Small electronics and medical-device workshops still lay adhesive, sealant and grease by hand, and the beads vary from shift to shift. They need a benchtop fluid dispensing robot: a three-axis machine that carries a filled syringe over the work. It must see where each part really lies, measure its height without touching it, and find the needle's tip again after every change.

It stands on a bench indoors, works two shifts, gets dripped on and is wiped with isopropanol. It takes the customers' 30 cc barrels (25 to 26 mm across, Luer lock). A separate dispense controller supplies the air through a 4 mm hose. The vision software runs on a fanless 24 V computer, 54 x 150 x 195 mm, which must ride on the machine. A technician must reach the electrics without lifting or tipping the robot.

The maker is a small machine builder with its own milling, turning, sheet-metal and assembly shops. Within a day's drive are foundries, die casters, moulders, extruders, forges, welders, platers, 3D-printing bureaus and electronics assemblers.

| Target or limit | Value |
|---|---|
| Travel: sideways, fore and aft, vertical | 300, 300, 100 mm |
| Speed: horizontal, vertical | 800, 250 mm/s |
| Time to full horizontal speed, loaded | 0.2 s |
| Load on the work surface; tooling | 25 kg; 6 kg |
| Work height that passes under the raised head | 60 mm |
| Repeatability, each axis | ±0.01 mm |
| Width, depth, height (without the customer's plugs) | 800, 650, 800 mm at most |
| Mass | 60 kg at most |
| Supply | 100 to 240 V AC, 320 W; air to 7 bar |
| Safety | EN 60204-1; emergency stop; input for an enclosure's door switch |
| Volume | 150 a year |
| Cost | €8,000 to make; €30,000 for all tooling |

The designer's answer:

## What 25 kg at 800 mm/s asks

The loaded work table comes to about 28 kg. The turning parts add to that: a 0.52 kg screw of 15 mm diameter and 10 mm lead acts like ½ x 0.52 x 0.0075² x (2π/0.01)² = 5.8 kg, and rotor and pulleys like about 3 kg more. So 37 kg must reach 0.8 m/s in 0.2 s, which takes 37 x 4 = 148 N before friction.

A load at the table's edge sits 118 mm off centre. With rails 120 mm apart, one rail carries 245 x 178/120 = 363 N and the other is lifted with 118 N. With the load at a corner, one block carries 245/4 x (1 + 118/60 + 75/29) = 340 N; size 15 blocks are rated above 5 kN. Vertically, 6 kg of tooling and a 3 kg slide hang on the screw all day: 88 N.

## Where the motion goes

| Choice | Taken | Rejected, and why |
|---|---|---|
| Horizontal axes | Fixed bridge, moving table | Moving bridge: its legs stand about 500 mm apart and want a drive on each side, so one more servo, screw and amplifier against the €8,000 |
| Drive | Ball screw, 10 mm lead | 5 mm lead: 9,600 rpm. 20 mm lead: only 88 N rated, against about 120 N needed. Long toothed belt: to stretch under 0.01 mm at 148 N over 300 mm it needs 21 mm² of steel cord |
| Motor position | Folded beside the screw, 1:1 belt | In line: see below |
| Base | Sand-cast aluminium | Iron: deck and walls alone add about 11 kg, before ribs and pads. Die casting: the tool breaks the €30,000 |
| Electrics | Drawer at the rear | Fixed inside the base: the robot must be tipped to reach them |

The size limits decide the folded motors. Fore and aft, support, screw and housing take 428 mm. A coupling (45) and a motor with plugs (90) make 563 mm. With 25 mm in front and 52 mm of controls that is 640 mm, which leaves 10 mm for the rear wall. Upright, the drive housing ends 663 mm above the bench; coupling and brake motor would reach 805 mm.

## Three screws, two sizes of motor

Force at the slide is 2π x torque/lead x 0.88. X and Y share motor, screw, housing, support and nut bracket, which serves the cost.

| Axis | Needed | Rated / peak | Motor speed |
|---|---|---|---|
| Y, table | 148 N | 177 / 525 N | 4,800 rpm |
| X, carriage | about 89 N | 177 / 525 N | 4,800 rpm |
| Z, slide | 88 N, held | 177 / 531 N | 3,000 rpm |

Z has a 5 mm lead and a power-off brake: 0.32 N m holds 2π x 0.32/0.005 = 402 N. Balance springs are not needed.

Each screw is fixed at the drive by a preloaded angular-contact pair and floats at the far end. Its supports are dowelled in line with the rails. The nut has 0.4 mm of play in its bracket, finds its place in one run, and is then screwed tight.

A table that runs away carries ½ x 37 x 0.8² = 12 J. The nut meets a urethane ring 3 mm past the stroke. If that gives 6 mm, the peak is 2 x 12/0.006 = 4 kN, or 4 x 29/15.5/2 = 3.7 kN on each M5 of an end support; their threads in the 8 mm floor are still to be worked out.

## A bridge that stays still

The beam is an extrusion 126 mm high that lies on two extruded columns, 470 mm apart. Carriage, slide and tooling weigh about 13.5 kg. The two bands of its 10 mm web alone (I = 1.0 million mm⁴) sag 0.004 mm at mid-span; the beam's twist under the overhanging head is to be tested. The beam turns on one dowel, so that it can be set square to the Y rails before its four M6 are tightened.

## Keeping drips out of the guides

The Y rails lie in a trough with a kerb 2.5 mm high. A sheet cover spans it from end to end, and the saddle reaches out under the cover's skirts and up to the table. On the beam, the carriage's two posts pass above and below a fixed cover, 1.5 mm clear.

## A needle that comes back to its place

The barrel lies in one V, and its Luer collar in another just above the needle. The collar's seat sets both height and position, so only a third of the shift that a thicker barrel makes in the upper V reaches the tip. A touch switch on the table's edge then measures the tip's height; its sideways place is taken from a dot that it lays and the camera then finds. The switch's pad stands 15.5 mm above the table and meets needles up to 12 mm shorter than the one drawn, whose bare tube is 11 mm long; a pad 9 mm lower would miss any that is more than 3 mm shorter. The cable loops sink by about half the stroke, to 28 mm above the table, and pass over the pad. The screws under the laser's guard would reach 5.5 mm below its top, but only when the needle stands more than 26 mm behind the table; until guard or pad is moved, the motion board must stop the slide 10 mm early there, a limit that isn't in the model yet. Camera, coaxial light and laser height sensor share one plate with the syringe. A small second camera on a jointed arm watches the needle.

## Materials and processes at 150 a year

| Pieces | Material | Process and what it asks |
|---|---|---|
| Base | A356 | Sand-cast, milled: 1° draft, 6 mm walls, 2.5 to 4 mm stock on faces |
| Columns, beam, beam caps and cover, nose panel | 6063-T6 | Extruded, sawn, milled: constant sections; one column serves both sides |
| Table, saddle, carriage, slide, housings, nut brackets, most head pieces | 6061-T6 | Milled from bar or plate: few set-ups, simple jigs |
| Tray, Y cover, straps, sheet brackets | DC01 | Laser-cut, bent; zinc or powder |
| Z cover and lid | 5052-H32 | Bent, welded: light, as they ride on the carriage |
| Bearing retainers | S355 | Laser-cut, 3 mm |
| Nose caps | ABS | Milled from plate; no mould |
| Touch pad | Stainless 303 | Turned |
| Two circuit boards | FR4 | Etched and populated by an electronics assembler |

Guides, screws, motors, amplifiers, supplies, safety relay, optics and energy chains are bought.

## One drawer, two plugs

Supplies, amplifiers, relay and both circuit boards stand on a steel tray whose rear flange is the connector panel. Every lead between tray and base passes one of two floating blind-mate connectors, which close as the tray slides home. Two screws free it.

Leads to the head pass a chain of 63 mm bend radius, over 12 times the thickest cable. The touch switch has a small chain of 43 mm radius.

The stop button and the door input open both channels of the relay. On a stop the axes brake at 5 m/s², harder than the 4 m/s² of their start, so the table stops in 0.16 s and 64 mm. After 0.2 s the amplifiers lose their torque. The Z brake drops at once.

## Building and servicing it

The Y axis goes into the base first, then table, cover, columns, the small chain and the beam. The X axis, Z unit and large chain follow. Nose, tray and head are each built aside. The Y cover slides out forwards from under the table. The Z cover lifts off upwards over its wired motor.

## Check against the brief

| Target | Verdict |
|---|---|
| Travel | Met: 300, 300, 100 mm between buffers, with 3 mm over at each end; but missed behind the table, where the laser's guard would meet the touch pad and only 90 mm of vertical travel are left: guard or pad must move |
| Speed, 0.2 s | Met by calculation up to 3,000 rpm, where the motors' peak torque ends; above that to be tested, as Y and X run at 4,800 of 5,000 rpm; their ball nuts, at 15 mm x 4,800 rpm = 72,000, are ordered as a type rated for 5,000 rpm |
| 25 kg, 6 kg | Met by calculation for the drives and the Y guides; X and Z guides and stiffness at the needle to be tested (estimate 0.02 mm) |
| Work height 60 mm | Met: the raised needle is 103 mm above the table, the lowest cable loop about 78 mm |
| ±0.01 mm | To be tested; 3 K of warming lengthen 300 mm of screw by 0.01 mm, so a correction must be worked out |
| Size | Met: 681 x 575 x 687.5 mm of 800 x 650 x 800 mm; a cable loop on the right brings the width to about 720 mm |
| Mass | Met by the sum of parts: about 49 kg of 60 kg |
| Supply | 100 to 240 V met by both bought supplies; 320 W to be tested. The ratings, 250 W of motors and 70 W at 24 V, reach it before losses, but axes that run to and fro cannot give theirs steadily: loaded, Y takes 12 J and X ½ x 89/4 x 0.8² = 7 J every 0.4 s, and Z lifts with 88 x 0.25 = 22 W. That is 70 W at the slides, or 80 W with the factor 0.88. The 170 W left must cover friction, the added Z brake and all losses, which are to be measured; if they come to more, the motion board must pause between moves |
| Air, 7 bar | To be tested for leaks |
| Safety | Emergency stop and door input are fitted; a hold on the head after its belt breaks is missed; EN 60204-1 to be assessed |
| Volume | Processes chosen for 150 a year; capacity to be tested |
| Barrel, hose, computer | Met: a 26 mm barrel leaves 3.6 mm for the 2.5 mm thrust pad; the inlet takes a 4 mm hose; the 54 x 150 x 195 mm computer hangs on the left column |
| Two shifts, drips, isopropanol | Not shown: life of guides, screws, belts and chains to be worked out, covers and plastics to be tested |
| Reach to the electrics | Met for the drawer, by two screws at the rear; the nose's three screws face the bench 19 mm above it, so they must move unless a key is shown to reach them |
| Cost, tooling | Not costed, which must be done before release; shared X and Y drives, sand casting, extrusions and milling without moulds serve it |

Weak spots, all still open; the head that drops must be put right before release, as the model still lacks the Z screw's own brake and the sensor on that screw:
- The encoders sit on the motors, so belt stretch goes unseen. 72 mm of belt move the slide 10 mm, so about a seventh of it reaches the needle; how much that is must be worked out from the belt's stiffness.
- The Z brake also acts through its belt; if that breaks, the head drops. So the Z screw needs a power-off brake of its own, of more than 88 x 0.005/2π = 0.07 N m, which also drops when a sensor on the screw shows that it no longer follows the motor; it adds cost and carriage weight, and may take some of the 112 mm of height still free. Still to be worked out are how far the head may fall before the brake bites, a seat for brake and sensor at the screw, and a way for their leads, as the large chain's nine lanes are full.
- The cable loops sink as the slide goes down, so tall work belongs away from them. With the slide 43 mm down they hang 78 - 43/2 = 56 mm above the table and would touch work 60 mm high, so they must be tied higher.
- The needle stops 3.5 mm above the bare table, and a shorter one higher still, so thin work then needs a raised fixture unless the tool mount is set lower; the buyer is still to be asked how thin the work gets.

design.py (build123d, millimetres) builds the pieces and their assembly, and ends with product, the parts list, where each made piece names the folder of its shop programs. Its other words: bodies: what moves as one, the first standing still; joins: how the copies of a body hold; joints: a tree, each at 0 in the pose drawn; stops: copies that meet at the end of a range; loops: pins that close a linkage; couples: gears, screws, belts and cables; cables: drawn only; order: each copy with the way it comes from, and how far; show: about six seconds of the product at work; carries: the load of its use; yearly: how many are made in a year; spec: the ratings, loads, sizes and flows of such a product; drives: what moves each axis; tools: tool points with their payload. Part 1 of 5:

FILE: design.py
"""Three-axis benchtop dispensing robot: moving table, fixed bridge, vision head."""
import math

from build123d import *


UP, DOWN, LEFT, RIGHT, FRONT, BACK = (0, 0, 1), (0, 0, -1), (-1, 0, 0), (1, 0, 0), (0, -1, 0), (0, 1, 0)
CUT = Mode.SUBTRACT


def pm(half, about=0):
    return (about - half, about + half)


def row(count, pitch, about=0):
    return tuple(about + (k - (count - 1) / 2) * pitch for k in range(count))


def grid(*along):
    """Every point with one of the given x, y and z."""
    xs, ys, zs = (v if isinstance(v, (tuple, list)) else (v,) for v in along)
    return [(x, y, z) for x in xs for y in ys for z in zs]


def shift(points, way, by):
    return [tuple(p + w * by for p, w in zip(point, way)) for point in points]


# ---- Screws and fits
PITCH = {2.5: 0.45, 3: 0.5, 4: 0.7, 5: 0.8, 6: 1, 8: 1.25}
TAP_DRILL = {2.5: 2.05, 3: 2.5, 4: 3.3, 5: 4.2, 6: 5, 8: 6.8}
CLEARANCE = {2.5: 2.9, 3: 3.4, 4: 4.5, 5: 5.5, 6: 6.6, 8: 9}
COUNTERBORE = {3: 6.5, 4: 8, 5: 10}
TIGHT, FREE, LEAD_IN = -0.02, 0.02, 0.4  # reamers under and over size; chamfer at the mouth of a seat
PIN_IN, PIN_SEAT, PIN_SOCKET = 7, 8, 6  # a 4 x 12 dowel: how far it is pressed in, and the depths of its tight and its free hole
SHEET, THICK_SHEET, HEAVY_SHEET, BEND_R = 1.5, 2, 3, 1.5
LOOSE, CLINCH_HOLE = 0.3, {3: 4.2, 4: 5.4}  # play a side where a bent or extruded piece meets another; holes for clinched nuts

# ---- Strokes, and where the axes stand
X_STROKE, Y_STROKE, Z_STROKE = 300, 300, 100
X_AT, Y_AT, Y_MID = -15, 277, 250
OVERRUN = 3  # from each end of a stroke to its buffer

# ---- Base
BASE_W, BASE_D, RIM_Z, DECK_Z, SHOULDER_R, END_R = 466, 500, 24.5, 135, 22, 3
DRAFT, STOCK, SIDE_STOCK, WALL, CAST_R = 1, 2.5, 4, 6, 2.5  # casting
PARTING_Z, BODY_D = RIM_Z - STOCK, BASE_D - 2
LEAN = math.tan(math.radians(DRAFT))
FEET = grid(pm(435 / 2), pm(440 / 2, BASE_D / 2), RIM_Z)
LIP_X, LIP_T, RIB_Z, RIB_YS = 213, 10, 96, (100, 220, 358)  # rim flange and cross ribs
RIDGE_W, RIDGE_T, RIDGE_BOSS, RIDGE_YS = 190, 8, 13, (13.5, 484.5)
TROUGH_W, TROUGH_Y, SEAT_Z, LEDGE_T = 168, (21.5, 477), 115, 10
KERB_W, KERB_H = 6, 2.5  # round the trough, so that what is spilt on the deck stays out of the electrics
BOSS_Y, BOSS_Z, BOSS_T, BOSS_RELIEF = (376, 490), 108, 16, (0.5, 3)  # column pads, and the cutter's run-out at their foot
NOTCH_X, NOTCH_Z = (118, 198), 108  # ways to the switches
HATCH_W, HATCH_Z = 372, 102  # opening behind the connector panel
FRAME_RELIEF = (11, 5)  # the core leaves the hatch's frame no thicker than the walls that feed it: wide and deep
PANEL_BOSS = (10, 7)  # for the panel's screws: across, and the length of thread
HOLD_DOWNS = grid(pm(76), row(3, 180, 250), SEAT_Z + STOCK)  # clamp the casting for milling; under the cover, and higher than the seats
Y_SENSOR_WAY = (38, 26, SEAT_Z)
COVER_W, COVER_Y, COVER_Z, COVER_SKIRT_Z = 196, (3, 495), 168, 150.5
COVER_SCREWS = grid(pm(60), RIDGE_YS, COVER_Z - SHEET)
BASE_EARTH_Y = 70  # under the screw's channel

# ---- Nose
NOSE_W, CAP_W, NOSE_D, NOSE_T, CAP_PROUD, CAP_R, CAP_Z = 408, 18, 52, 3, 1, 17, 132
NOSE_Z, KNEE_Z, CHIN_Z, RECESS_Y, RECESS_Z = 8, 83, 46, -40, 41
SLOPE_Z, LOWER_Z = 107, 30  # heights of the two rows of switches
PURGE_X, START_X, STOP_X, USB_X = 3, 123, 173, -134
BUTTON_D, STOP_D, ROCKER_HOLE, USB_HOLE, USB_PITCH = 16, 22, (19.2, 13), (17, 9), 30
TONGUE_L = 12
NOSE_SCREWS = grid(row(3, 100), 11.5, RIM_Z)
NOSE_DOWELS = grid(pm(60), 0, 121)
CAP_SCREWS = grid(NOSE_W / 2 - TONGUE_L / 2, (-25, -12), NOSE_Z)
NOSE_EARTH = (156, -20, NOSE_Z)

# ---- Tray and what stands on it
TRAY_Z, TRAY_W, TRAY_SIDE, TRAY_FRONT, PANEL_Z = 12, 392, 202.5, 20, 117
FLOOR_Z, PANEL_Y = TRAY_Z + SHEET, BASE_D + SHEET
RUNNER_X, RUNNER_L, RUNNER_SCREWS = (186, 230), 404, grid(220, row(3, 90), RIM_Z)
PANEL_SCREWS = grid(pm(150), BASE_D, 110)
SUPPLY_AT, SUPPLY, SUPPLY_FEET, SUPPLY_TERMINALS = (131.5, 351.5), (105, 199, 41), grid(pm(25), pm(75), 0), 9
LOGIC_AT, LOGIC, LOGIC_FEET, LOGIC_TERMINALS = (119.5, 184), (97, 129, 30), grid(0, pm(35), 0), 7
RELAY_AT, RELAY, RELAY_FEET = (49, 285), (46, 80, 40), grid(0, pm(30), 0)
DRIVE_XS, DRIVE_Y, DRIVE, DRIVE_FEET = {"Z": -170, "X": -134, "Y": -98}, 325, (26, 118, 78), grid(0, pm(45), 0)
DRIVE_PLUGS = {"control": (-1, 30), "motor": (-1, 48), "encoder": (-1, 66), "supply": (1, 30), "torque off": (1, 48)}  # front or back, and height
BOARD_T, BOARD_Z = 1.6, TRAY_Z + 10
MOTION_AT, MOTION, MOTION_HOLES = (-110, 185), (150, 100), grid(row(3, 70), pm(45), 0)
IO_AT, IO, IO_HOLES = (-115, 440), (120, 80), grid(pm(55), pm(35), 0)
MOTION_PLUGS = {"power": (67, -26), "Z drive": (-52, 42), "X drive": (-24, 42), "Y drive": (18, 42), "io": (48, 42), "start": (52, -42), "purge": (38, -42),
                "relay": (67, -6), "usb": (-24, -42), "Y home": (18, -42), "brake": (-67, 24), "Z home": (-67, 9), "touch": (-67, -7), "valve": (67, 26),
                "serial": (-46, -42), "X home": (-67, -23), "fan": (67, 10), "computer": (-11, -42)}
IO_PLUGS = {"link": (52, 0), "field": (-15, 32)}
INLET_AT, FAN_AT, IO_PORT_AT, SERIAL_AT, VALVE_AT, DOOR_AT = (155, 64), (75, 58), (-130, 50), (-152, 80), (-50, 40), (33, 40)
EARTH_AT, BOND_AT = (120, 462), (66, 122)
INLET_HOLE, INLET_PITCH, FAN_W, FAN_PITCH, VALVE_D = (28, 32), 38, 60, 50, 12
DSUB_9, DSUB_25 = 25, 47  # between the screws, IEC 60807 shells E and B
DSUB_BODY, DSUB_HOLE = (5.7, 10.7), (4.5, 11.4)  # rear body, and cut-out for rear mounting: so much shorter than between the screws, and so high
JACK_D, JACK_PITCH, JACK_H = 2.85, 0.635, 4.8  # jack posts, 4-40 UNC

# ---- Docks: every lead between base and tray passes one of two connectors, which mate as the tray slides home
DOCK_XS, DOCK_Z, DOCK_BODY, DOCK_NOSE = pm(78), 62, (60, 28), (55, 23)
DOCK_WALL_Y, SPACER_L, DOCK_SCREWS = WALL + 2, 50, grid(pm(32), pm(20), 0)
SOCKET_Y, PLUG_Y, DOCK_FACES = DOCK_WALL_Y + SPACER_L, 80, (44, 98)  # the two flanges, and where the leads leave socket and plug
DOCK_W, PLUG_SCREWS, DOCK_FOOT, DOCK_FEET = 84, grid(pm(36), 0, 0), 32, grid(pm(30), (12, 26), 0)
DOCK_ROWS = ((("computer", "usb", "purge", "Y home", None), ("X home", "Z home", "brake", "touch", "Y motor"), ("Z motor", "Z encoder", "X motor", "X encoder", "Y encoder")),
             (("start", None, None, "earth", "computer 24 V"), ("base earth", None, "reset", "mains", "dimmer 24 V"), (None, None, "stop", "switched", "laser 24 V")))
DOCK_LEADS = {name: (x, z) for middle, rows in zip(DOCK_XS, DOCK_ROWS) for z, names in zip(row(3, 9, DOCK_Z), rows) for x, name in zip(row(5, 12, middle), names) if name}

# ---- Columns and beam
BRIDGE_W, BRIDGE_Y, COLUMN_T, COLUMN_D, COLUMN_H, COLUMN_R, BEAM_H = 540, 435, 35, 125, 370, 9, 126
COLUMN_X, BEAM_Z = BRIDGE_W / 2 - COLUMN_T, RIM_Z + COLUMN_H + BEAM_H / 2
COLUMN_BACK, COLUMN_SKIN, SLOT_YS, SLOT_W, SLOT_LIP = 10, 4, pm(25), 5, 2.5
COLUMN_BOLTS, COLUMN_DOWELS = grid(0, pm(46), (15.5, 70.5)), grid(0, 0, (15.5, 70.5))
DUCT_Z, DUCT_X, DUCT, TOUCH_HOLE = 68, COLUMN_X + 18, (32, 14), 10  # cable ways
TOP_SCREWS, TOP_DOWEL = grid(COLUMN_T / 2, pm(33), COLUMN_H), (COLUMN_BACK / 2, 0, COLUMN_H)
SOLE_SCREWS, BOLT_PLUG = shift(TOP_SCREWS, DOWN, COLUMN_H), 14
BEAM_PLUG = 11  # plugged holes in the beam's top let a driver down to its screws
END_T, END_LEG = 8, 4
BEAM_L, BEAM_WALL, BEAM_LIP, WEB_T = BRIDGE_W - 2 * END_T, 7, 3.5, 10
END_SCREWS = grid(0, pm(44), pm(59.5))
FASCIA_H, FASCIA_T, FASCIA_SCREWS, GROOVE_ZS = 98, 3.5, grid(pm(227.5), -COLUMN_D / 2, pm(33)), row(8, 4.6, -10)
BACK_SCREWS, GROMMETS, GROMMET_D = grid(row(3, 220), COLUMN_D / 2 - SHEET, pm(50)), grid(pm(155), COLUMN_D / 2, -30), 20
AIR_AT, AIR_D = (-110, COLUMN_D / 2, 0), 12  # air inlet in the beam's back
RISER_AT, RISER_D, RISER_PLATE, RISER_SCREWS = (-203, 470), 32, ((-31, 22), pm(24)), grid(-25, pm(16), 0)  # where the cables leave the beam for the chain

# ---- Screw axes. In an axis's own frame y runs along the screw toward its drive, and z toward the slide.
SEAT_V, SLIDE_V, CHANNEL_W, CHANNEL_V, POCKET_V = 2, 26, 48, -27, -29
CHANNEL_Z, FLOOR_T, THIN_FLOOR_T = SEAT_Z - SEAT_V + CHANNEL_V, 10, 8  # the base has the thick floor only in the bay of its end support
HOUSING_L, HOUSING_W, HOUSING_TOP, EAR_W, MOTOR_S = 24, 40, 20, 70, 18
EAR_SCREWS, EAR_DOWELS, BELT_GUARD_SCREWS = grid(pm(31), (5, 19), HOUSING_TOP), grid(pm(30), 12, SEAT_V), grid(pm(21), 12, HOUSING_TOP)
PAIR_D, PAIR_L, JOURNAL_D, SHAFT_D, SHAFT_FLAT, NUT_BORE = 26, 16, 10, 8, 3.5, 22  # 7000 pair
PAIR_S, FLOAT = -0.5, 0.5  # the pair stands proud of its seat, so that the retainer clamps it; the far bearing is free by so much
RETAINER_W, RETAINER_T, RETAINER_SCREWS = 38, 3, grid(pm(14), 0, pm(14))  # it stays clear of the housing: its screws are tightened crosswise to 0.4 N m
FAR_BEARING_W, Z_FAR_BEARING_W = 7, 5  # 608 and 688
CIRCLIP_T, CIRCLIP_D, CIRCLIP_GROOVE, CIRCLIP_LAND = 0.8, 7.6, 0.9, 0.6  # DIN 471, 8: its thickness, its groove's diameter and width, and the journal beyond it
BUFFER_ID, BUFFER_D, BUFFER_L, Z_BUFFER_D, Z_BUFFER_L = 18, 28, 15, 24, 10  # the loaded table at full speed, 12 J, crushes its ring by 6 with 4 kN; Z's gives 3 with 1.6 kN
MOTOR_W, SPIGOT_D, MOTOR_PCD, MOTOR_SHAFT, MOTOR_L, BRAKE_MOTOR_L, TENSION = 40, 30, 46, 25, 82, 97, 1
MOTOR_SCREWS = [(k * MOTOR_PCD / 2 * math.sqrt(0.5), k * MOTOR_PCD / 2 * math.sqrt(0.5), 0) for k in (-1, 1)]
TEETH, BELT_PITCH, BELT_W, BELT_T, PULLEY_S, HUB_L, PULLEY_L = 24, 3, 6, 1.2, 27, 7, 16.5
PULLEY_R = TEETH * BELT_PITCH / math.pi / 2 - 0.38
FOLD, Z_FOLD = 57, 84  # screw to motor: belts 186 and 240 long
SCREW_D, LEAD, NUT_D, NUT_L, NUT_FLANGE, NUT_FLATS, NUT_PCD, FLANGE_T = 15, 10, 28, 44, 48, 40, 38, 10  # the loaded table is 15 times the rotor's inertia; 4800 rpm at full speed
Z_SCREW_D, Z_LEAD, Z_NUT_D, Z_NUT_L, Z_NUT_FLANGE, Z_NUT_FLATS, Z_NUT_PCD = 12, 5, 24, 40, 40, 30, 32
NUT_S, Z_NUT_S = (PAIR_S - RETAINER_T - buffer - OVERRUN for buffer in (BUFFER_L, Z_BUFFER_L))  # the nut's flange at the drive's end of the stroke
NUT_FLOAT = 0.4  # both bearings are dowelled in line with the rails; the nut finds its place in its bracket in one run, and is then screwed tight
BRACKET_L, BRACKET_SCREWS, BRACKET_DOWELS = 32, grid(pm(6.5), (-5, -27), SLIDE_V), grid(pm(14), -20, SLIDE_V)
SUPPORT_S, SUPPORT_L, SUPPORT_TOP, SUPPORT_LIP = NUT_S - NUT_L - X_STROKE - OVERRUN - BUFFER_L, 20, 17, 12
SUPPORT_SCREWS, SUPPORT_DOWELS = grid(pm(15.5), -4.5, SUPPORT_TOP), grid(pm(7), -6, POCKET_V)  # at the heel, which a blow on the buffer would lift
WINDOW_S, GUARD_L, THIN_SHEET = MOTOR_S - MOTOR_L - 13, 47, 1.2
RAIL = dict(width=15, height=12.5, length=420, holes=row(7, 60), screw=4, head=7.5, sink=5.3)  # size 15, ISO 12090 low series
GUIDE = dict(width=34, top=24, under=4.5, length=56.8, pitch=26, depth=6)
Z_RAIL = dict(width=12, height=8, length=225, holes=row(9, 25), screw=3, head=6, sink=4.5)  # size 12, miniature series
Z_GUIDE = dict(width=27, top=13, under=3, length=45.4, pitch=20, depth=3.5)
Y_GAUGE, X_GAUGE, Z_GAUGE, BLOCK_PITCH, Z_BLOCK_PITCH = 120, 76, 56, 58, 60
Y_DRIVE, X_DRIVE, X_SCREW_Y, Z_DRIVE, Z_SCREW_Y = 428, 217, 412, 639, 312
SUPPORT_SEAT = (pm(CHANNEL_W / 2 - 0.5), pm(SUPPORT_L / 2 + 2, Y_DRIVE + SUPPORT_S - SUPPORT_L / 2))  # in the base
SLIDE_L, UNDER_HEAD, OVER_BLOCK = 96, 4, 5  # metal under the head of a screw, and of one that goes into a guide block
FLAG_U, FLAG_T, FLAG_H, FLAG_SCREWS = 27, 1, 8, grid((-10, -18), 0, 4)
FLAG, Y_FLAG, Z_FLAG = (11, 26, 17), (8, 18, 17), (7, 16, 4.5)  # where the vane starts and ends, and how far it hangs down
SENSOR_S, Y_SENSOR_S, Z_SENSOR_S = (end - OVERRUN for _, end, _ in (FLAG, Y_FLAG, Z_FLAG))
SENSOR_SCREWS, SENSOR_FOOT = grid(10.7, pm(4), 0), 3
X_SENSOR_WAY = (10, -34, 0)

# ---- Table
TABLE_W, TABLE_D, TABLE_T, TABLE_Z = 236, 150, 10, 180.5
TABLE_GRID = grid(row(6, 40), row(4, 40), TABLE_T)
TABLE_SCREWS, TABLE_DOWELS, STOP_HOLE_YS = grid(pm(107), pm(32.5), 0), grid(pm(107), 0, 0), (-62, -43)  # two spare threads in the left edge take a work stop
DOWEL_SLOT, DOWEL_SOCKET = 8, 6  # the left dowel places the table; the right one, in a slot, only keeps it from turning
SADDLE_T, RISER_X, SADDLE_Z = 10, (100, 114), SEAT_Z + GUIDE["top"]
STATION_W, STATION_Y, STATION_POST, REAR_POST, STATION_SCREW_YS = 28, (15, 104), 21, 10, (22, 65)
TOUCH_X, TOUCH_Y, PLUNGER_H = -6, 83, 9.5  # the needle is over the pad's middle 8 before the end of X, and on it 12 before the end of Z, so that shorter ones reach it too
TOUCH_W, TOUCH_SCREWS = 22, grid(-15, (50, 86), 0)
PAD_D, PAD_H, PAD_EDGE, PAD_STEM, PAD_THREAD = 18, 16, 0.3, (6, 5), 4
PAD_FLATS = (5, 4.5)  # for a spanner on the pad's stem: across and long
TOUCH_CABLE, SLEEVE_D = 4, 5.5

# ---- Carriage and Z unit
CARRIAGE_T, POST_U, POST_T, POST_L = 8, 54.25, 7.5, 73  # the posts run 1.5 clear of the cover and of the beam's lips
POST_SCREWS, POST_DOWELS = grid(pm(POST_U), pm(8), 0), grid(pm(POST_U), 0, 0)  # a key reaches them through the Z slide's window
HOOD_W, HOOD_R, HOOD_Y, HOOD_STEP_Y, HOOD_Z, HOOD_STEP_Z = 108, 10, (274.5, 424), 368, (388, 687.5), 549
HOOD_SCREW_Y, HOOD_SCREW_ZS = 349, row(3, 90, 503)
PLATE_W, PLATE_T, PLATE_Z, PLATE_WALL, LAND = HOOD_W - 2 * (SHEET + LOOSE), 10, 390, (6, 14), 1.5  # backplate
Z_SEAT_Y, Z_RAIL_Z, Z_BLOCKS_Z = HOOD_STEP_Y - PLATE_T, 517, 562
Z_SEAT_V = Z_SCREW_Y - Z_SEAT_Y
Z_SLIDE_V, Z_SLIDE_T, Z_SLIDE_W = Z_SEAT_V + Z_GUIDE["top"], 8, 86
Z_FACE_V, Z_SLIDE_S = Z_SLIDE_V + Z_SLIDE_T, Z_NUT_S - FLANGE_T
Z_RIB_U, Z_RIB_T, Z_RIB_H = 27, 8, 36  # with the rated tool the needle gives 0.02
Z_HOUSING_W, Z_HOUSING_SCREWS, Z_HOUSING_DOWELS = 70, grid(row(3, 22), HOUSING_L, Z_SEAT_V - PLATE_T / 2), grid(pm(30), 0, Z_SEAT_V - PLATE_T / 2)
Z_BRACKET_L, Z_EAR_T, Z_BRACKET_SCREWS, Z_BRACKET_DOWELS = 24, 10, grid(pm(26), (-5, -19), Z_FACE_V), grid(pm(26), -12, Z_FACE_V)
Z_SUPPORT_S, Z_SUPPORT, Z_FOOT_T, Z_SUPPORT_LIP = Z_NUT_S - Z_NUT_L - Z_STROKE - OVERRUN - Z_BUFFER_L, (24, 12, 21), 10, 6.5
Z_SUPPORT_SCREWS, Z_SUPPORT_DOWELS = grid(pm(6), 15, Z_SEAT_V + LAND), grid(pm(6), -6, Z_SEAT_V + LAND)  # its foot points up, to where the buffer would lift it
MOUNT_Z, MOUNT_T, MOUNT_W, MOUNT_Y = TABLE_Z + 181, 10, 90, 266.5
MOUNT_S = MOUNT_Z + MOUNT_T - Z_DRIVE
MOUNT_SCREWS = grid(row(4, 22), MOUNT_S, Z_SLIDE_V + Z_SLIDE_T / 2) + grid(pm(Z_RIB_U), MOUNT_S, Z_FACE_V + Z_RIB_H - 6)
MOUNT_DOWELS = grid(pm(Z_RIB_U), MOUNT_S, Z_FACE_V + 13)
APRON_T, APRON_V, APRON_H, APRON_R = THIN_SHEET, 28, 128, 8
APRON_SCREWS = grid(Z_SLIDE_W / 2, (MOUNT_S + 24, MOUNT_S + 112), Z_SLIDE_V + Z_SLIDE_T / 2)
HOOD_WINDOW_X, HOOD_WINDOW_Z, SENSOR_WAY = (-45, -17), (562, 616), (-40, 626)  # cable ways

# ---- Energy chains
# fixed, bend and moving count the links of each run, with the end links
X_CHAIN = dict(thick=20, wide=58, pitch=20, fixed=13, bend=10, moving=6, bar=8, wall=3, tab=18, foot=1.5, holes=pm(15))
Y_CHAIN = dict(thick=15, wide=18, pitch=15, fixed=16, bend=9, moving=11, bar=4.5, wall=2.5, tab=12, foot=0, holes=pm(5.5))
for links in (X_CHAIN, Y_CHAIN):
    links["radius"] = links["pitch"] / 2 / math.sin(math.pi / 2 / links["bend"])
X_CHAIN_END, Y_CHAIN_X, Y_CHAIN_Z = 6, -179.5, 158
X_BEND = (X_AT + X_CHAIN_END + X_CHAIN["moving"] * X_CHAIN["pitch"], RISER_AT[1], BEAM_Z + BEAM_H / 2 + X_CHAIN["foot"] + X_CHAIN["thick"] / 2 + X_CHAIN["radius"])
Y_BEND = (Y_CHAIN_X, Y_AT + STATION_Y[0] - Y_CHAIN["moving"] * Y_CHAIN["pitch"], Y_CHAIN_Z)
SHELF_Z = X_BEND[2] + X_CHAIN["radius"] - X_CHAIN["thick"] / 2
CARRIER_W, CARRIER_Y, CARRIER_Z, CARRIER_SCREWS, SHELF_L = 100, 436, 543, grid(pm(14), HOOD_STEP_Y, 531), 46
ANCHOR_Y, ANCHOR_HEAD, ANCHOR_TAIL = Y_BEND[1] + Y_CHAIN["fixed"] * Y_CHAIN["pitch"], STATION_POST, 6
Y_RUNS_X = pm(Y_CHAIN["radius"], Y_CHAIN_X)

# ---- Head: x from the middle of the Z unit, y from the front of the tool plate, z from the bench
TOOL_X, TOOL_Z, TOOL_T = (-62, 72), (320, 415), 9.5
MOUNT_HOLES = row(5, 18)
TOOL_SCREWS, TOOL_SLOT = grid(MOUNT_HOLES[2:], 0, MOUNT_Z + MOUNT_T / 2), (-50, 390, 14, 5.5)  # x, z, length and width
SPARE_HOLES = (grid(59, 0, (329, 366)) + grid(18, 0, row(3, 14, 343)) + grid(-55, 0, (341, 374))
               + grid(0, 0, row(3, 12.5, 341.5) + row(3, 12.5, 391.5)) + grid(30, 0, (391.5, 404)))
TOOL_DOWELS = grid(pm(27), TOOL_T, MOUNT_Z + MOUNT_T / 2)
CAMERA_X, AXIS_Y, BARREL_D, CAMERA, CAMERA_PLUG = -35, -26.5, 34, (44, 37, 20), (-14, 2)
CLAMP_Z, CLAMP_H, CLAMP_W, CLAMP_D, CLAMP_SLIT, CLAMP_SCREW = 398, 21, 52, 50, 1.5, (-21, -38)
CLAMP_FIXINGS = grid(pm(12), 0, CLAMP_H / 2)
YOKE_Z, YOKE_T, YOKE_W, YOKE_D = 349, 10, 50, 57
YOKE_FIXINGS, YOKE_SCREWS = grid(pm(20), 0, YOKE_T / 2), grid((-20, -10, 10, 20), -YOKE_D, YOKE_T / 2)
LASER_PLATE_Z, LASER_PLATE_T, LASER, LASER_Z = (296, 391), 5, (48, 25, 33), 301
LASER_SCREWS, GUARD_SCREWS = [(-19.5, 0, 28.5), (19.5, 0, 17)], grid(pm(18), -LASER_PLATE_T / 2, 0)
LIGHT_Z, LIGHT_X, LIGHT, APERTURE = 334, (-32, 16), (32, 31), 20
LIGHT_SCREWS, LIGHT_FIXINGS = grid(pm(12), pm(12, AXIS_Y), 0), grid(pm(13), 0, 9)
SYRINGE_X, SYRINGE_D, SYRINGE_BORE, SYRINGE_Z, NEEDLE_Z = 18, 25.2, 22.6, 432, 284
HOSE_D, ELBOW = 4, (0, 15, 10)  # air hose, and where it leaves the barrel's adapter
LUER_D, LUER_Z = 11, -118  # the barrel's collar, and its shoulder under the flange's top
HOLDER_Z, HOLDER_T, HOLDER_W, HOLDER_D, SPINE_T, HOLDER_FIXINGS = 383, 10, 36, 50, 10, grid(0, 0, pm(14, 343))
CRADLE_Z, CRADLE_T, CRADLE_W, CRADLE_D = SYRINGE_Z + LUER_Z, 8, 19, 38.5  # the lower seat: the barrel's shoulder stands on it
THRUST_D, THRUST_T, DOG = 9, 2.5, (2.5, 1.5)  # the thumb screw's pad, and the point that it sits on
ARM_BLOCK, ARM_Z, ARM_X, ARM_FIXINGS = (22, 28), 345, 9, grid(0, TOOL_T / 2, pm(8))
ARM_HUB, ARM_TURN = (107, -41, 385), 52
PEN_AT, PEN_TURN, PEN_TILT, PEN_D, PEN_HOLDER = (114, -48, 318), -12, 21, 14, (16, 22, 20)
POST_AT, POST_H, FORK_W = (CAMERA_X, TOOL_T / 2, TOOL_Z[1]), 70, 11
CLIP_Z, PLUGS_AT = 345, ((-79, -9), (-72, -21))

# ---- Side units
STRAP_H, TALL_STRAP_H, STRAP_PLAY, STRAP_EAR, STRAP_SCREW_Y = 60, 70, 0.5, 80, 73
COMPUTER_Z, DIMMER_Z, AMPLIFIER_Z = 292, 177, 295  # middles of the straps
COMPUTER, COMPUTER_X, COMPUTER_FEET, PORT_ZS = (54, 150, 195), -281.5, grid(0, pm(69), pm(50)), row(6, 18.6, 5)
DIMMER, DIMMER_AT, DIMMER_FEET = (50, 168, 87), (35, 0), grid(pm(16), pm(42), 0)
AMPLIFIER, AMPLIFIER_AT, AMPLIFIER_FEET = (74, 32, 32), (27, -97), grid((-10, 20), 0, 0)
LASER_SUPPLY, LASER_SUPPLY_AT, LASER_SUPPLY_FEET = (53, 85, 71), (49, -37), grid(-8, pm(30), 0)
SHELF_W = 66
COMPUTER_PLUGS, DIMMER_PLUGS = (42, 13, 53), (30, 4, 58)  # angled plugs at their backs: width, depth and the height of their tops


# ---------------------------------------------------------------- features

def facing(point, way):
    return Location(Plane(origin=point, z_dir=way))


def block(x, y, z, mode=Mode.ADD):
    """A box between two values of x, of y and of z."""
    with Locations((min(x), min(y), min(z))):
        Box(*(abs(b - a) for a, b in (x, y, z)), align=Align.MIN, mode=mode)


def rod(points, way, d, length, mode=Mode.ADD):
    with Locations(*[facing(p, way) for p in points]):
        Cylinder(d / 2, length, align=(Align.CENTER, Align.CENTER, Align.MIN), mode=mode)


def strut(start, end, d):
    reach = Vector(end) - Vector(start)
    rod([start], reach, d, reach.length)


def drill(points, way, d, depth):
    """Holes into a face that looks along way."""
    rod(shift(points, way, -depth), way, d, depth, CUT)


def stepped(points, way, *steps):
    """Holes whose wall runs through steps (diameter, depth)."""
    with BuildPart() as hole:
        turned([(0, 0), *[(d / 2, -depth) for d, depth in steps], (0, -steps[-1][1])])
    with Locations(*[facing(p, way) for p in points]):
        add(hole.part, mode=CUT)


def tap(points, way, m, depth, through=False):
    core = [] if through else [(TAP_DRILL[m], depth), (TAP_DRILL[m], depth + 2 * PITCH[m])]
    stepped(points, way, (m, 0), (m, depth), *core)


def counterbore(points, way, m, sink, depth):
    stepped(points, way, (COUNTERBORE[m], 0), (COUNTERBORE[m], sink), (CLEARANCE[m], sink), (CLEARANCE[m], depth))


def seat(points, way, d, depth):
    """A reamed or bored hole with its lead-in."""
    stepped(points, way, (d + 2 * LEAD_IN, 0), (d, LEAD_IN), (d, depth))


def outline(corners):
    """A sketch through corners (a, b) or (a, b, radius)."""
    with BuildSketch() as sketch:
        Polygon(*[c[:2] for c in corners], align=None)
        for radius in sorted({c[2] for c in corners if len(c) > 2 and c[2]}):
            fillet([v for v in sketch.vertices() if any(c[2:] == (radius,) and math.dist(c[:2], (v.X, v.Y)) < 0.001 for c in corners)], radius)
    return sketch.sketch


def mirrored(half):
    """The corners of an outline that is symmetric about its second axis."""
    return [*half, *[(-c[0], *c[1:]) for c in half[::-1]]]


def rounded(a, b, radius=0):
    return outline([(a[0], b[0], radius), (a[1], b[0], radius), (a[1], b[1], radius), (a[0], b[1], radius)])


def slot(a, b, length, width, angle=0):
    """One slot, or a row of them."""
    with BuildSketch() as sketch:
        with Locations(*grid(a, b, 0)):
            SlotOverall(length, width, rotation=angle)
    return sketch.sketch


def beside(path, by):
    """The corners of a path, moved to its left."""
    ways = [(Vector(q[:2]) - Vector(p[:2])).normalized() for p, q in zip(path, path[1:])]
    moved = []
    for p, a, b in zip(path, [ways[0], *ways], [*ways, ways[-1]]):
        mitre = Vector(-a.Y - b.Y, a.X + b.X) / (1 + a.dot(b))
        moved.append((p[0] + mitre.X * by, p[1] + mitre.Y * by))
    return moved


def strip(path, thick=SHEET, radius=BEND_R):
    """The section of a bent sheet that lies to the left of path; a third number at a corner is its inside radius."""
    near, far = [path[0][:2]], [beside(path, thick)[0]]
    for p, q, r, other in zip(path, path[1:], path[2:], beside(path, thick)[1:]):
        inside = q[2] if len(q) > 2 else radius
        turns_left = (q[0] - p[0]) * (r[1] - q[1]) > (q[1] - p[1]) * (r[0] - q[0])
        near.append((*q[:2], inside + thick * turns_left))
        far.append((*other, inside + thick * (not turns_left)))
    return outline([*near, path[-1][:2], beside(path, thick)[-1], *far[::-1]])


def prism(sketch, axis, span, mode=Mode.ADD):
    """Extrudes a sketch in (y, z), (x, z) or (x, y) between two values of x, y or z."""
    plane, way = {"x": (Plane.YZ, RIGHT), "y": (Plane.XZ, BACK), "z": (Plane.XY, UP)}[axis]
    extrude(Pos(Vector(way) * min(span)) * (plane * sketch), amount=abs(span[1] - span[0]), dir=way, mode=mode)


def drafted(sketch, z, taper=DRAFT, mode=Mode.ADD):
    extrude(Pos(0, 0, z[0]) * sketch, amount=z[1] - z[0], dir=UP, taper=taper, mode=mode)


def turned(profile, mode=Mode.ADD):
    """Revolves corners (radius, z) about z."""
    revolve(Plane.XZ * outline(profile), Axis.Z, mode=mode)


def moved(place, points):
    return [tuple((place * Pos(p)).position) for p in points]


def circle_of(pcd):
    """Four holes on a bolt circle round y, at 45 degrees."""
    return grid(pm(pcd / 2 * math.sqrt(0.5)), 0, pm(pcd / 2 * math.sqrt(0.5)))


def block_screws(gauge, pitch, guide, z):
    return grid([u for g in pm(gauge / 2) for u in pm(guide["pitch"] / 2, g)], [s for b in pm(pitch / 2) for s in pm(guide["pitch"] / 2, b)], z)


def front_wall(z):
    """The y of the base's drafted front at a height."""
    return (z - PARTING_Z) * LEAN


def chain_screws(chain, end):
    """The holes of an end link, on its outer face, in the chain's frame."""
    x = -chain[end] * chain["pitch"] - chain["tab"] / 2
    if end == "moving":
        return grid(x, chain["holes"], chain["radius"] - chain["thick"] / 2)
    return grid(x, chain["holes"], -chain["radius"] + chain["thick"] / 2 * (1 if chain is Y_CHAIN else -1) - chain["foot"])


def pivot_angles(chain, rolled=0):
    """The angle of each pivot, once the bend has rolled on by so many links."""
    first, half = chain["fixed"] + rolled, 90 / chain["bend"]
    return [half * ((first < k <= first + chain["bend"]) + (first <= k < first + chain["bend"])) for k in range(1, chain["fixed"] + chain["bend"] + chain["moving"])]


def chain_links(chain):
    """The places of the links from the fixed end on, in the chain's frame: the fixed run lies at -z, the moving one at +z."""
    places = [Pos(-chain["fixed"] * chain["pitch"], 0, -chain["radius"])]
    for angle in pivot_angles(chain):
        places.append(places[-1] * Pos(chain["pitch"], 0, 0) * Rot(0, -angle, 0))
    return places


# ---------------------------------------------------------------- frames that pieces are placed in

ALONG = Rot(-90, 0, 0)  # lays a round piece along an axis's screw
Y_AXIS = Pos(0, Y_DRIVE, SEAT_Z - SEAT_V)
X_AXIS = Location(Plane((X_DRIVE, X_SCREW_Y, BEAM_Z), x_dir=DOWN, z_dir=FRONT))
Z_AXIS = Location(Plane((X_AT, Z_SCREW_Y, Z_DRIVE), x_dir=RIGHT, z_dir=FRONT))
Y_END, X_END = Y_MID + Y_STROKE / 2 - Y_DRIVE, X_STROKE / 2 - X_DRIVE  # the slides' middles at the drive's end of the stroke
Y_RUN, X_RUN = Y_AT - Y_DRIVE - Y_END, X_AT - X_DRIVE - X_END  # how far they stand from there
SADDLE = Y_AXIS * Pos(0, Y_END + Y_RUN, SLIDE_V)
CARRIAGE = X_AXIS * Pos(0, X_END + X_RUN, SLIDE_V)
TABLE = Pos(0, Y_AT, TABLE_Z - TABLE_T)
STATION = TABLE * Pos(-TABLE_W / 2, 0, 0)
COLUMNS = [Pos(-COLUMN_X, BRIDGE_Y, RIM_Z) * Rot(0, 0, 180), Pos(COLUMN_X, BRIDGE_Y, RIM_Z)]
BEAM = Pos(0, BRIDGE_Y, BEAM_Z)
BEAM_ENDS = [BEAM * Pos(-BEAM_L / 2, 0, 0) * Rot(0, 180, 0), BEAM * Pos(BEAM_L / 2, 0, 0)]
RUNNERS = [Pos(0, BASE_D / 2, 0) * Rot(0, 0, turn) for turn in (180, 0)]
RISER = Pos(*RISER_AT, BEAM_Z + BEAM_H / 2)
Z_UNIT = Pos(X_AT, 0, 0)
HEAD = Pos(X_AT, MOUNT_Y - TOOL_T, 0)
SLOPE = Pos(0, CAP_PROUD - NOSE_D + SLOPE_Z - KNEE_Z, SLOPE_Z) * Rot(45, 0, 0)
LOWER = Pos(0, RECESS_Y, LOWER_Z) * Rot(90, 0, 0)
X_CHAIN_AT = Pos(X_BEND)
Y_CHAIN_AT = Location(Plane(Y_BEND, x_dir=FRONT, z_dir=RIGHT))
Y_SENSOR = Y_AXIS * Pos(FLAG_U, Y_END - Y_STROKE - SLIDE_L / 2 - Y_SENSOR_S, SEAT_V)
X_SENSOR = X_AXIS * Pos(FLAG_U, X_END - X_STROKE - SLIDE_L / 2 - SENSOR_S, SEAT_V)
Z_SENSOR = Z_AXIS * Pos(0, Z_SLIDE_S + Z_SENSOR_S, Z_SEAT_V + LAND)
FLAG_AT = Pos(FLAG_U, -SLIDE_L / 2, 0)
Z_FLAG_AT = Pos(0, Z_SLIDE_S, Z_SLIDE_V) * Rot(0, 0, 180)
CLAMP_AT, YOKE_AT, LIGHT_AT = (Pos(CAMERA_X, 0, z) for z in (CLAMP_Z, YOKE_Z, LIGHT_Z))
LASER_PLATE_AT = Pos(CAMERA_X, -YOKE_D, LASER_PLATE_Z[0])
LASER_AT = Pos(CAMERA_X, -YOKE_D - LASER_PLATE_T, LASER_Z)
HOLDER_AT, ARM_BLOCK_AT = Pos(SYRINGE_X, 0, 0), Pos(TOOL_X[1], 0, ARM_Z)
PEN = Pos(PEN_AT) * Rot(0, 0, PEN_TURN) * Rot(0, -PEN_TILT, 0)
COMPUTER_STRAP = Pos(-BRIDGE_W / 2, BRIDGE_Y, COMPUTER_Z) * Rot(0, 0, 180)
DIMMER_STRAP, AMPLIFIER_STRAP = (Pos(BRIDGE_W / 2, BRIDGE_Y, z) for z in (DIMMER_Z, AMPLIFIER_Z))
DIMMER_SHELF, AMPLIFIER_SHELF = DIMMER_STRAP * Pos(0, 0, THICK_SHEET - STRAP_H / 2), AMPLIFIER_STRAP * Pos(0, 0, THICK_SHEET - TALL_STRAP_H / 2)
STRAP_EARS = grid(0, pm(STRAP_SCREW_Y), pm(15))
STRAP_NUTS = grid(-COLUMN_T, SLOT_YS, 0)


def on_tray(at, z=FLOOR_Z):
    return Pos(*at, z)


def on_panel(at):
    """A place on the connector panel, looking out."""
    return Pos(at[0], PANEL_Y, at[1]) * ALONG


def on_docks(y):
    """A place on each dock's axis, looking back."""
    return [Pos(x, y, DOCK_Z) * ALONG for x in DOCK_XS]


SUPPLY_PLACE, LOGIC_PLACE = on_tray(SUPPLY_AT), on_tray(LOGIC_AT) * Rot(0, 0, 90)
DOCK_BRACKETS = [on_tray((x, PLUG_Y)) for x in DOCK_XS]
DOCK_SPACERS = [p for dock in on_docks(DOCK_WALL_Y) for p in moved(dock, DOCK_SCREWS)]


# ---------------------------------------------------------------- base

def base_outside():
    """The casting's outer body, with stock on its rim, pads, ridges and ledges."""
    half, lean = BASE_W / 2, front_wall(DECK_Z)
    with BuildPart() as body:
        prism(outline(mirrored([(half, PARTING_Z), (half - lean, DECK_Z, SHOULDER_R)])), "y", (0, BODY_D))
        prism(outline([(0, PARTING_Z), (BODY_D, PARTING_Z), (BODY_D - lean, DECK_Z), (lean, DECK_Z)]), "x", pm(BASE_W), Mode.INTERSECT)
        ends = body.faces().sort_by(Axis.Y)
        fillet([e for face in (ends[0], ends[-1]) for e in face.edges() if e.center().Z > RIM_Z], END_R)
        drafted(rounded(pm(COLUMN_X + SIDE_STOCK), BOSS_Y), (PARTING_Z, BOSS_Z))
        drafted(rounded(pm(TRAY_W / 2 + 5), (BOSS_Y[1] - 10, BASE_D + SIDE_STOCK)), (PARTING_Z, PANEL_Z + 3))
        for z, axis, reach in ((BOSS_Z, Axis.Y, lambda p: abs(p.X) < half), (PANEL_Z + 3, Axis.X, lambda p: p.Y < BODY_D)):
            fillet([e for e in body.edges().filter_by(axis).filter_by_position(Axis.Z, *pm(0.01, z)) if reach(e.center())], CAST_R)
        for y in RIDGE_YS:
            drafted(rounded(pm(RIDGE_W / 2), pm(RIDGE_T / 2, y), 3), (DECK_Z - 2, COVER_Z - SHEET + STOCK))
        with Locations(*[(x, y, DECK_Z - 2) for x, y, _ in COVER_SCREWS]):
            Cone(RIDGE_BOSS / 2, RIDGE_BOSS / 2 - 1, COVER_Z - SHEET + STOCK - DECK_Z + 2, align=(Align.CENTER, Align.CENTER, Align.MIN))
        drafted(rounded(pm(TROUGH_W / 2 + KERB_W), RIDGE_YS), (DECK_Z - 2, DECK_Z + KERB_H), 3)
        drafted(rounded(pm(TROUGH_W / 2), TROUGH_Y, 8), (SEAT_Z + STOCK, DECK_Z + KERB_H + 1), -1.5, CUT)
        fillet(body.edges().filter_by_position(Axis.Z, *pm(0.01, SEAT_Z + STOCK)).filter_by(lambda e: abs(e.center().X) < TROUGH_W), CAST_R)
        drafted(rounded(pm(CHANNEL_W / 2), (TROUGH_Y[0] + 4, TROUGH_Y[1] - 3), 4), (CHANNEL_Z, SEAT_Z + 5), -1.5, CUT)
        fillet(body.edges().filter_by_position(Axis.Z, *pm(0.01, CHANNEL_Z)).filter_by(lambda e: abs(e.center().X) < CHANNEL_W and TROUGH_Y[0] < e.center().Y < TROUGH_Y[1]), CAST_R)
    return body.part


def base_bay(y, half):
    """The room between two ribs: it follows the deck, the trough and the channel from below."""
    roof, ledge, floor, lip = DECK_Z - WALL, SEAT_Z - LEDGE_T, CHANNEL_Z - (FLOOR_T if y[0] < RIB_YS[0] else THIN_FLOOR_T), RIM_Z + LIP_T
    trough, channel = TROUGH_W / 2 + WALL, CHANNEL_W / 2 + WALL
    with BuildPart() as bay:
        prism(outline(mirrored([(LIP_X, 0), (LIP_X, lip), (half, lip, 3), (half - 1.5, roof, SHOULDER_R - WALL), (trough, roof, 5), (trough, ledge, 5),
                                (channel, ledge, 5), (channel, floor, 5)])), "y", y)
        fillet([e for end in bay.faces().filter_by(Plane.XZ) for e in end.edges() if e.center().Z > lip + 0.5], CAST_R)
    return bay.part


def base_room():
    """What the core leaves free: the inside, the hatch, two notches, the ways to the columns and the motor's window."""
    half, thick_half, channel, floor = BASE_W / 2 - WALL, COLUMN_X - BOSS_T, CHANNEL_W / 2 + WALL, CHANNEL_Z - FLOOR_T
    edges = [DOCK_WALL_Y, *[y for rib in RIB_YS for y in pm(WALL / 2, rib)], BODY_D - WALL - 2]
    with BuildPart() as relief:
        prism(rounded(pm(HATCH_W / 2 + FRAME_RELIEF[0]), (1, PANEL_Z - WALL / 2), CAST_R), "y", (edges[-1] - WALL, edges[-1] + FRAME_RELIEF[1]))
        rod(PANEL_SCREWS, FRONT, *PANEL_BOSS, CUT)
    with BuildPart() as room:
        prism(outline(mirrored([(LIP_X - 1, 1), (LIP_X - 1, RIB_Z, 10), (channel + 1, RIB_Z, 3), (channel + 1, floor - 1, 6)])), "y", (RIB_YS[0] - WALL, RIB_YS[-1] + WALL))
        add([base_bay(y, thick_half if y[0] > RIB_YS[-1] else half) for y in zip(edges[::2], edges[1::2])])
        for y in ((edges[0], TROUGH_Y[0] - WALL), (TROUGH_Y[1] + WALL, edges[-1])):  # behind the trough's ends
            prism(rounded(y, (DUCT_Z, DECK_Z - WALL), CAST_R), "x", pm(TROUGH_W / 2 + 2 * WALL))
        rod(shift(FEET, DOWN, RIM_Z + 1), UP, 20, RIM_Z + LIP_T + 8, CUT)
        prism(rounded(pm(NOTCH_X[0] - 6), (-10, 17), 4), "z", (-1, RIM_Z + WALL), CUT)
        for side in (-1, 1):
            prism(rounded([side * x for x in NOTCH_X], (1, NOTCH_Z), 8), "y", (-10, 2 * WALL))
            prism(slot(BRIDGE_Y, DUCT_Z, *DUCT), "x", (side * (thick_half - 2), side * (COLUMN_X + 14)))
        prism(rounded(pm(HATCH_W / 2), (1, HATCH_Z), 8), "y", (BODY_D - 2 * WALL, BASE_D + 14))
        add(relief.part)
        prism(rounded(pm(MOTOR_W / 2 + 2), (Y_DRIVE + WINDOW_S, Y_DRIVE + PULLEY_S + PULLEY_L + 2), 3), "z", (DUCT_Z, RIB_Z))
    return room.part


def make_base():
    y_rail = Y_GAUGE / 2 + RAIL["width"] / 2
    support = Y_AXIS * Pos(0, SUPPORT_S, 0)
    with BuildPart() as base:
        add(base_outside())
        block(pm(COLUMN_X), (-1, BASE_D), (RIM_Z, COVER_Z - SHEET), Mode.INTERSECT)  # rim, column pads, panel seat and ridges are faced
        for side in (-1, 1):
            block((side * (COLUMN_X - BOSS_RELIEF[0]), side * COLUMN_X), BOSS_Y, (RIM_Z, RIM_Z + BOSS_RELIEF[1]), CUT)
        # rail seats: the left rail lies against its shoulder
        prism(rounded((-y_rail, y_rail + 1), (TROUGH_Y[0] + 0.5, TROUGH_Y[1] - 0.5), 10.5), "z", (SEAT_Z, SEAT_Z + 2 * STOCK + 1), CUT)
        prism(rounded(*SUPPORT_SEAT, 8.5), "z", (SEAT_Z - SEAT_V + POCKET_V, SEAT_Z), CUT)
        tap(grid(pm(Y_GAUGE / 2), [Y_MID + s for s in RAIL["holes"]], SEAT_Z), UP, 4, LEDGE_T + 1, through=True)
        tap(moved(Y_AXIS, shift(EAR_SCREWS, DOWN, HOUSING_TOP - SEAT_V)), UP, 4, 8)
        seat(moved(Y_AXIS, EAR_DOWELS), UP, 4 + TIGHT, PIN_SEAT)
        tap(moved(support, shift(SUPPORT_SCREWS, DOWN, SUPPORT_TOP - POCKET_V)), UP, 5, FLOOR_T, through=True)
        seat(moved(support, SUPPORT_DOWELS), UP, 4 + TIGHT, FLOOR_T)
        tap(moved(Y_SENSOR, SENSOR_SCREWS), UP, 2.5, 6.5)
        drill([Y_SENSOR_WAY], UP, 5.5, LEDGE_T + 2)
        drill(HOLD_DOWNS, UP, CLEARANCE[6], LEDGE_T + STOCK + 2)
        tap(COVER_SCREWS, UP, 4, 9)
        tap(FEET, DOWN, 6, LIP_T + 1.5)
        tap([p for runner in RUNNERS for p in moved(runner, RUNNER_SCREWS)] + NOSE_SCREWS, DOWN, 4, LIP_T + 0.5, through=True)
        tap([(0, BASE_EARTH_Y, CHANNEL_Z)], UP, 4, FLOOR_T + 1, through=True)
        tap(PANEL_SCREWS, BACK, 4, PANEL_BOSS[1] + 1, through=True)
        drill(NOSE_DOWELS, FRONT, 4 + TIGHT, 8)
        tap(shift(DOCK_SPACERS, FRONT, DOCK_WALL_Y), FRONT, 4, DOCK_WALL_Y + 1, through=True)
        for column, way in zip(COLUMNS, (LEFT, RIGHT)):
            tap(moved(column, COLUMN_BOLTS), way, 8, 2 * BOSS_T, through=True)
            seat(moved(column, COLUMN_DOWELS), way, 6 + TIGHT, 10)
        add(base_room(), mode=CUT)
    return base.part


def make_y_cover():
    """Its rear end is open, so that it slides forward from under the table."""
    top, half = COVER_Z, COVER_W / 2
    with BuildPart() as cover:
        prism(strip([(half, COVER_SKIRT_Z), (half, top), (-half, top), (-half, COVER_SKIRT_Z)]), "y", (COVER_Y[0] + 3.5, COVER_Y[1]))
        prism(strip([(COVER_Y[1], top), (COVER_Y[0], top), (COVER_Y[0], DECK_Z + 0.8)]), "x", pm(half - 3.5))
        drill(COVER_SCREWS, DOWN, CLEARANCE[4], SHEET)
    return cover.part


def make_tray():
    """A drawer with all the electrics: its front tucks under the nose panel, and its rear flange is the connector panel."""
    with BuildPart() as tray:
        prism(strip([(TRAY_FRONT, RIM_Z - NOSE_T - 2 * LOOSE), (TRAY_FRONT, TRAY_Z), (PANEL_Y, TRAY_Z), (PANEL_Y, PANEL_Z)]), "x", pm(TRAY_W / 2))
        prism(strip(mirrored([(-TRAY_SIDE, RIM_Z - 1), (-TRAY_SIDE, TRAY_Z)])), "y", (TRAY_FRONT + 4, PANEL_Y - 4))
        drill(moved(SUPPLY_PLACE, SUPPLY_FEET) + dock_feet(), UP, CLEARANCE[4], SHEET)
        drill(small_unit_feet(), UP, CLEARANCE[3], SHEET)
        drill(board_holes(FLOOR_Z), UP, CLINCH_HOLE[3], SHEET)
        drill([(*at, FLOOR_Z) for at in (EARTH_AT, BOND_AT)], UP, 4, SHEET)
        prism(slot(row(7, 10, -10), (185, 320), 50, 4, 90), "z", (TRAY_Z, FLOOR_Z), CUT)  # air inlet
        panel = (BASE_D, PANEL_Y)
        drill(PANEL_SCREWS, FRONT, CLEARANCE[4], SHEET)
        prism(rounded(pm(INLET_HOLE[0] / 2, INLET_AT[0]), pm(INLET_HOLE[1] / 2, INLET_AT[1]), 1), "y", panel, CUT)
        for (x, z), pitch in ((IO_PORT_AT, DSUB_25), (SERIAL_AT, DSUB_9)):
            prism(rounded(pm((pitch - DSUB_HOLE[0]) / 2, x), pm(DSUB_HOLE[1] / 2, z), 1), "y", panel, CUT)
            prism(slot(x, z, pitch + 3.2, 3.2), "y", panel, CUT)  # the jack posts' holes run into the cut-out
        drill(socket_screws()[:2], BACK, CLEARANCE[3], SHEET)
        drill([(x, PANEL_Y, z) for x, z in (VALVE_AT, DOOR_AT)], BACK, VALVE_D + LOOSE, SHEET)
        drill(moved(on_panel(FAN_AT), grid(pm(FAN_PITCH / 2), pm(FAN_PITCH / 2), 0)), BACK, CLEARANCE[4], SHEET)
        for z in (0, 7, 14, 21):  # air outlet
            prism(slot(FAN_AT[0], pm(z, FAN_AT[1]), round(2 * math.sqrt(27 ** 2 - z ** 2)), 4), "y", panel, CUT)
    return tray.part

def make_tray_runner():
    """Hangs under the base's rim, between the feet; the tray slides on its lip."""
    web = TRAY_SIDE + 2 * LOOSE
    with BuildPart() as runner:
        prism(strip([(RUNNER_X[1], RIM_Z), (web, RIM_Z), (web, TRAY_Z), (RUNNER_X[0], TRAY_Z)]), "y", pm(RUNNER_L / 2))
        drill(RUNNER_SCREWS, UP, CLEARANCE[4], SHEET)
    return runner.part


def make_dock_bracket():
    """Holds a dock's plug up from the tray."""
    high = DOCK_Z - FLOOR_Z
    with BuildPart() as bracket:
        prism(strip([(0, high + DOCK_BODY[1] / 2 + 6), (0, 0), (DOCK_FOOT, 0)], HEAVY_SHEET, HEAVY_SHEET), "x", pm(DOCK_W / 2))
        prism(rounded(pm(DOCK_BODY[0] / 2 + LOOSE), pm(DOCK_BODY[1] / 2 + LOOSE, high), 2), "y", (0, HEAVY_SHEET), CUT)
        drill(shift(PLUG_SCREWS, UP, high), FRONT, CLEARANCE[4], HEAVY_SHEET)
        tap(DOCK_FEET, DOWN, 4, HEAVY_SHEET, through=True)
    return bracket.part


def dock_feet():
    return [p for bracket in DOCK_BRACKETS for p in moved(bracket, DOCK_FEET)]


def small_unit_feet():
    return (moved(LOGIC_PLACE, LOGIC_FEET) + moved(on_tray(RELAY_AT), RELAY_FEET)
            + [p for x in DRIVE_XS.values() for p in moved(on_tray((x, DRIVE_Y)), DRIVE_FEET)])


def board_holes(z):
    return moved(on_tray(MOTION_AT, z), MOTION_HOLES) + moved(on_tray(IO_AT, z), IO_HOLES)


def socket_screws():
    return [p for at, pitch in ((INLET_AT, INLET_PITCH), (IO_PORT_AT, DSUB_25), (SERIAL_AT, DSUB_9)) for p in moved(on_panel(at), grid(pm(pitch / 2), 0, 0))]


def circuit_board(size, holes):
    with BuildPart() as board:
        with BuildSketch():
            RectangleRounded(*size, 2)
        extrude(amount=BOARD_T)
        drill(holes, DOWN, 3.2, BOARD_T)
    return board.part


def make_motion_board():
    return circuit_board(MOTION, MOTION_HOLES)


def make_io_board():
    return circuit_board(IO, IO_HOLES)


# ---------------------------------------------------------------- nose

def nose_line():
    """The panel's outer face, from the top of its slope round to its underside."""
    front = CAP_PROUD - NOSE_D
    apex = (KNEE_Z - front - PARTING_Z * LEAN) / (1 - LEAN)
    return [(front_wall(apex), apex, 0.8), (front, KNEE_Z, 1), (front, CHIN_Z, 1), (RECESS_Y, RECESS_Z, 3.5), (RECESS_Y, NOSE_Z, 7), (NOSE_T, NOSE_Z, 0.8)]


def nose_section():
    lip = NOSE_DOWELS[0][2] - 6
    return strip([(front_wall(lip), lip), *nose_line(), (NOSE_T, RIM_Z - NOSE_T, 0.8), (TRAY_FRONT + 4, RIM_Z - NOSE_T)], NOSE_T)


def make_nose_panel():
    with BuildPart() as panel:
        prism(nose_section(), "x", pm(NOSE_W / 2))
        normal = (0, -math.sqrt(0.5), math.sqrt(0.5))
        drill(moved(SLOPE, grid((PURGE_X, START_X), 0, 0)), normal, BUTTON_D + 0.2, NOSE_T)
        drill(moved(SLOPE, grid(STOP_X, 0, 0)), normal, STOP_D + 0.3, NOSE_T)
        for x, (wide, high) in ((STOP_X, ROCKER_HOLE), (USB_X, USB_HOLE)):
            prism(rounded(pm(wide / 2, x), pm(high / 2, LOWER_Z), 1.6), "y", (RECESS_Y, RECESS_Y + NOSE_T), CUT)
        drill(moved(LOWER, grid(pm(USB_PITCH / 2, USB_X), 0, 0)), FRONT, CLEARANCE[3], NOSE_T)
        drill(NOSE_SCREWS, UP, CLEARANCE[4], NOSE_T)
        drill([NOSE_EARTH], DOWN, 4, NOSE_T)
        drill(shift(NOSE_DOWELS, BACK, 2), BACK, 4.2, NOSE_T + 1)
        drill([(side * x, y, z) for x, y, z in CAP_SCREWS for side in (-1, 1)], DOWN, CLEARANCE[3], NOSE_T)
    return panel.part


def make_right_nose_cap():
    """Stands a little proud of the panel; its tongue fits the panel's hollow."""
    (_, _), *proud, (_, under) = beside(nose_line(), -CAP_PROUD)
    (_, _), *hollow, (heel, _), (_, _) = beside(nose_line(), NOSE_T + LOOSE)
    brow, back, floor = proud[0][0] + CAP_Z - proud[0][1], -6, NOSE_Z + NOSE_T
    with BuildPart() as cap:
        prism(outline([(front_wall(CAP_Z), CAP_Z), (brow, CAP_Z, 5), *[(*p, r) for p, r in zip(proud, (5, 3, 3.5, 11))], (front_wall(under), under)]), "x", (0, CAP_W))
        prism(outline([(-1, 0), (CAP_W, 0), (CAP_W, CAP_Z, CAP_R), (-1, CAP_Z)]), "y", pm(NOSE_D + 1), Mode.INTERSECT)
        prism(outline([(back, hollow[0][1] + back - hollow[0][0], 2), *[(*p, r) for p, r in zip(hollow, (2, 2, 6.8))], (heel, floor, 7), (back, floor, 2)]), "x", (-TONGUE_L, 0))
        drill([(x - NOSE_W / 2, y, floor) for x, y, _ in CAP_SCREWS], DOWN, 2.3, 9)
    return cap.part


def make_left_nose_cap():
    with BuildPart() as cap:
        add(mirror(make_right_nose_cap(), Plane.YZ, mode=Mode.PRIVATE))
    return cap.part


# ---------------------------------------------------------------- bridge

def column_outline():
    half = COLUMN_D / 2
    return outline([(0, -half, 1.5), (COLUMN_T, -half, COLUMN_R), (COLUMN_T, half, COLUMN_R), (0, half, 1.5)])


def column_section():
    half, web = COLUMN_D / 2, TOP_SCREWS[1][1]
    inside = (COLUMN_BACK, COLUMN_T - COLUMN_SKIN)
    with BuildSketch() as section:
        add(column_outline())
        add(rounded(inside, pm(web - 5.5), 2), mode=CUT)  # cable duct
        for side in (-1, 1):
            add(outline([(inside[0], side * (web + 5.5), 0.5), (inside[1], side * (web + 5.5), 0.5), (inside[1], side * (half - COLUMN_SKIN), 5), (inside[0], side * (half - COLUMN_SKIN), 2)]), mode=CUT)
        for y in SLOT_YS:
            add(rounded((-1, SLOT_LIP + 1), pm(SLOT_W / 2, y)), mode=CUT)
            add(rounded((SLOT_LIP, SLOT_LIP + 4.5), pm(4.5, y), 0.5), mode=CUT)
    return section.sketch


def make_column():
    """Left and right are one piece, turned about."""
    with BuildPart() as column:
        prism(column_section(), "z", (0, COLUMN_H))
        drill(COLUMN_BOLTS, LEFT, CLEARANCE[8], COLUMN_BACK)
        drill(shift(COLUMN_BOLTS, RIGHT, COLUMN_T), RIGHT, BOLT_PLUG, COLUMN_SKIN + 1)
        seat(COLUMN_DOWELS, LEFT, 6 + FREE, COLUMN_BACK)
        prism(slot(0, DUCT_Z - RIM_Z, *DUCT), "x", (0, COLUMN_BACK), CUT)
        drill([(0, 0, Y_CHAIN_Z - RIM_Z)], LEFT, TOUCH_HOLE, COLUMN_BACK)
        tap(TOP_SCREWS, UP, 6, 16)
        seat([TOP_DOWEL], UP, 4 + TIGHT, PIN_SEAT)
        tap(SOLE_SCREWS, DOWN, 4, 8)
    return column.part


def make_column_sole():
    """Shuts the column's cable duct from below."""
    with BuildPart() as sole:
        prism(column_outline(), "z", (-SHEET, 0))
        drill(SOLE_SCREWS, UP, CLEARANCE[4], SHEET)
    return sole.part
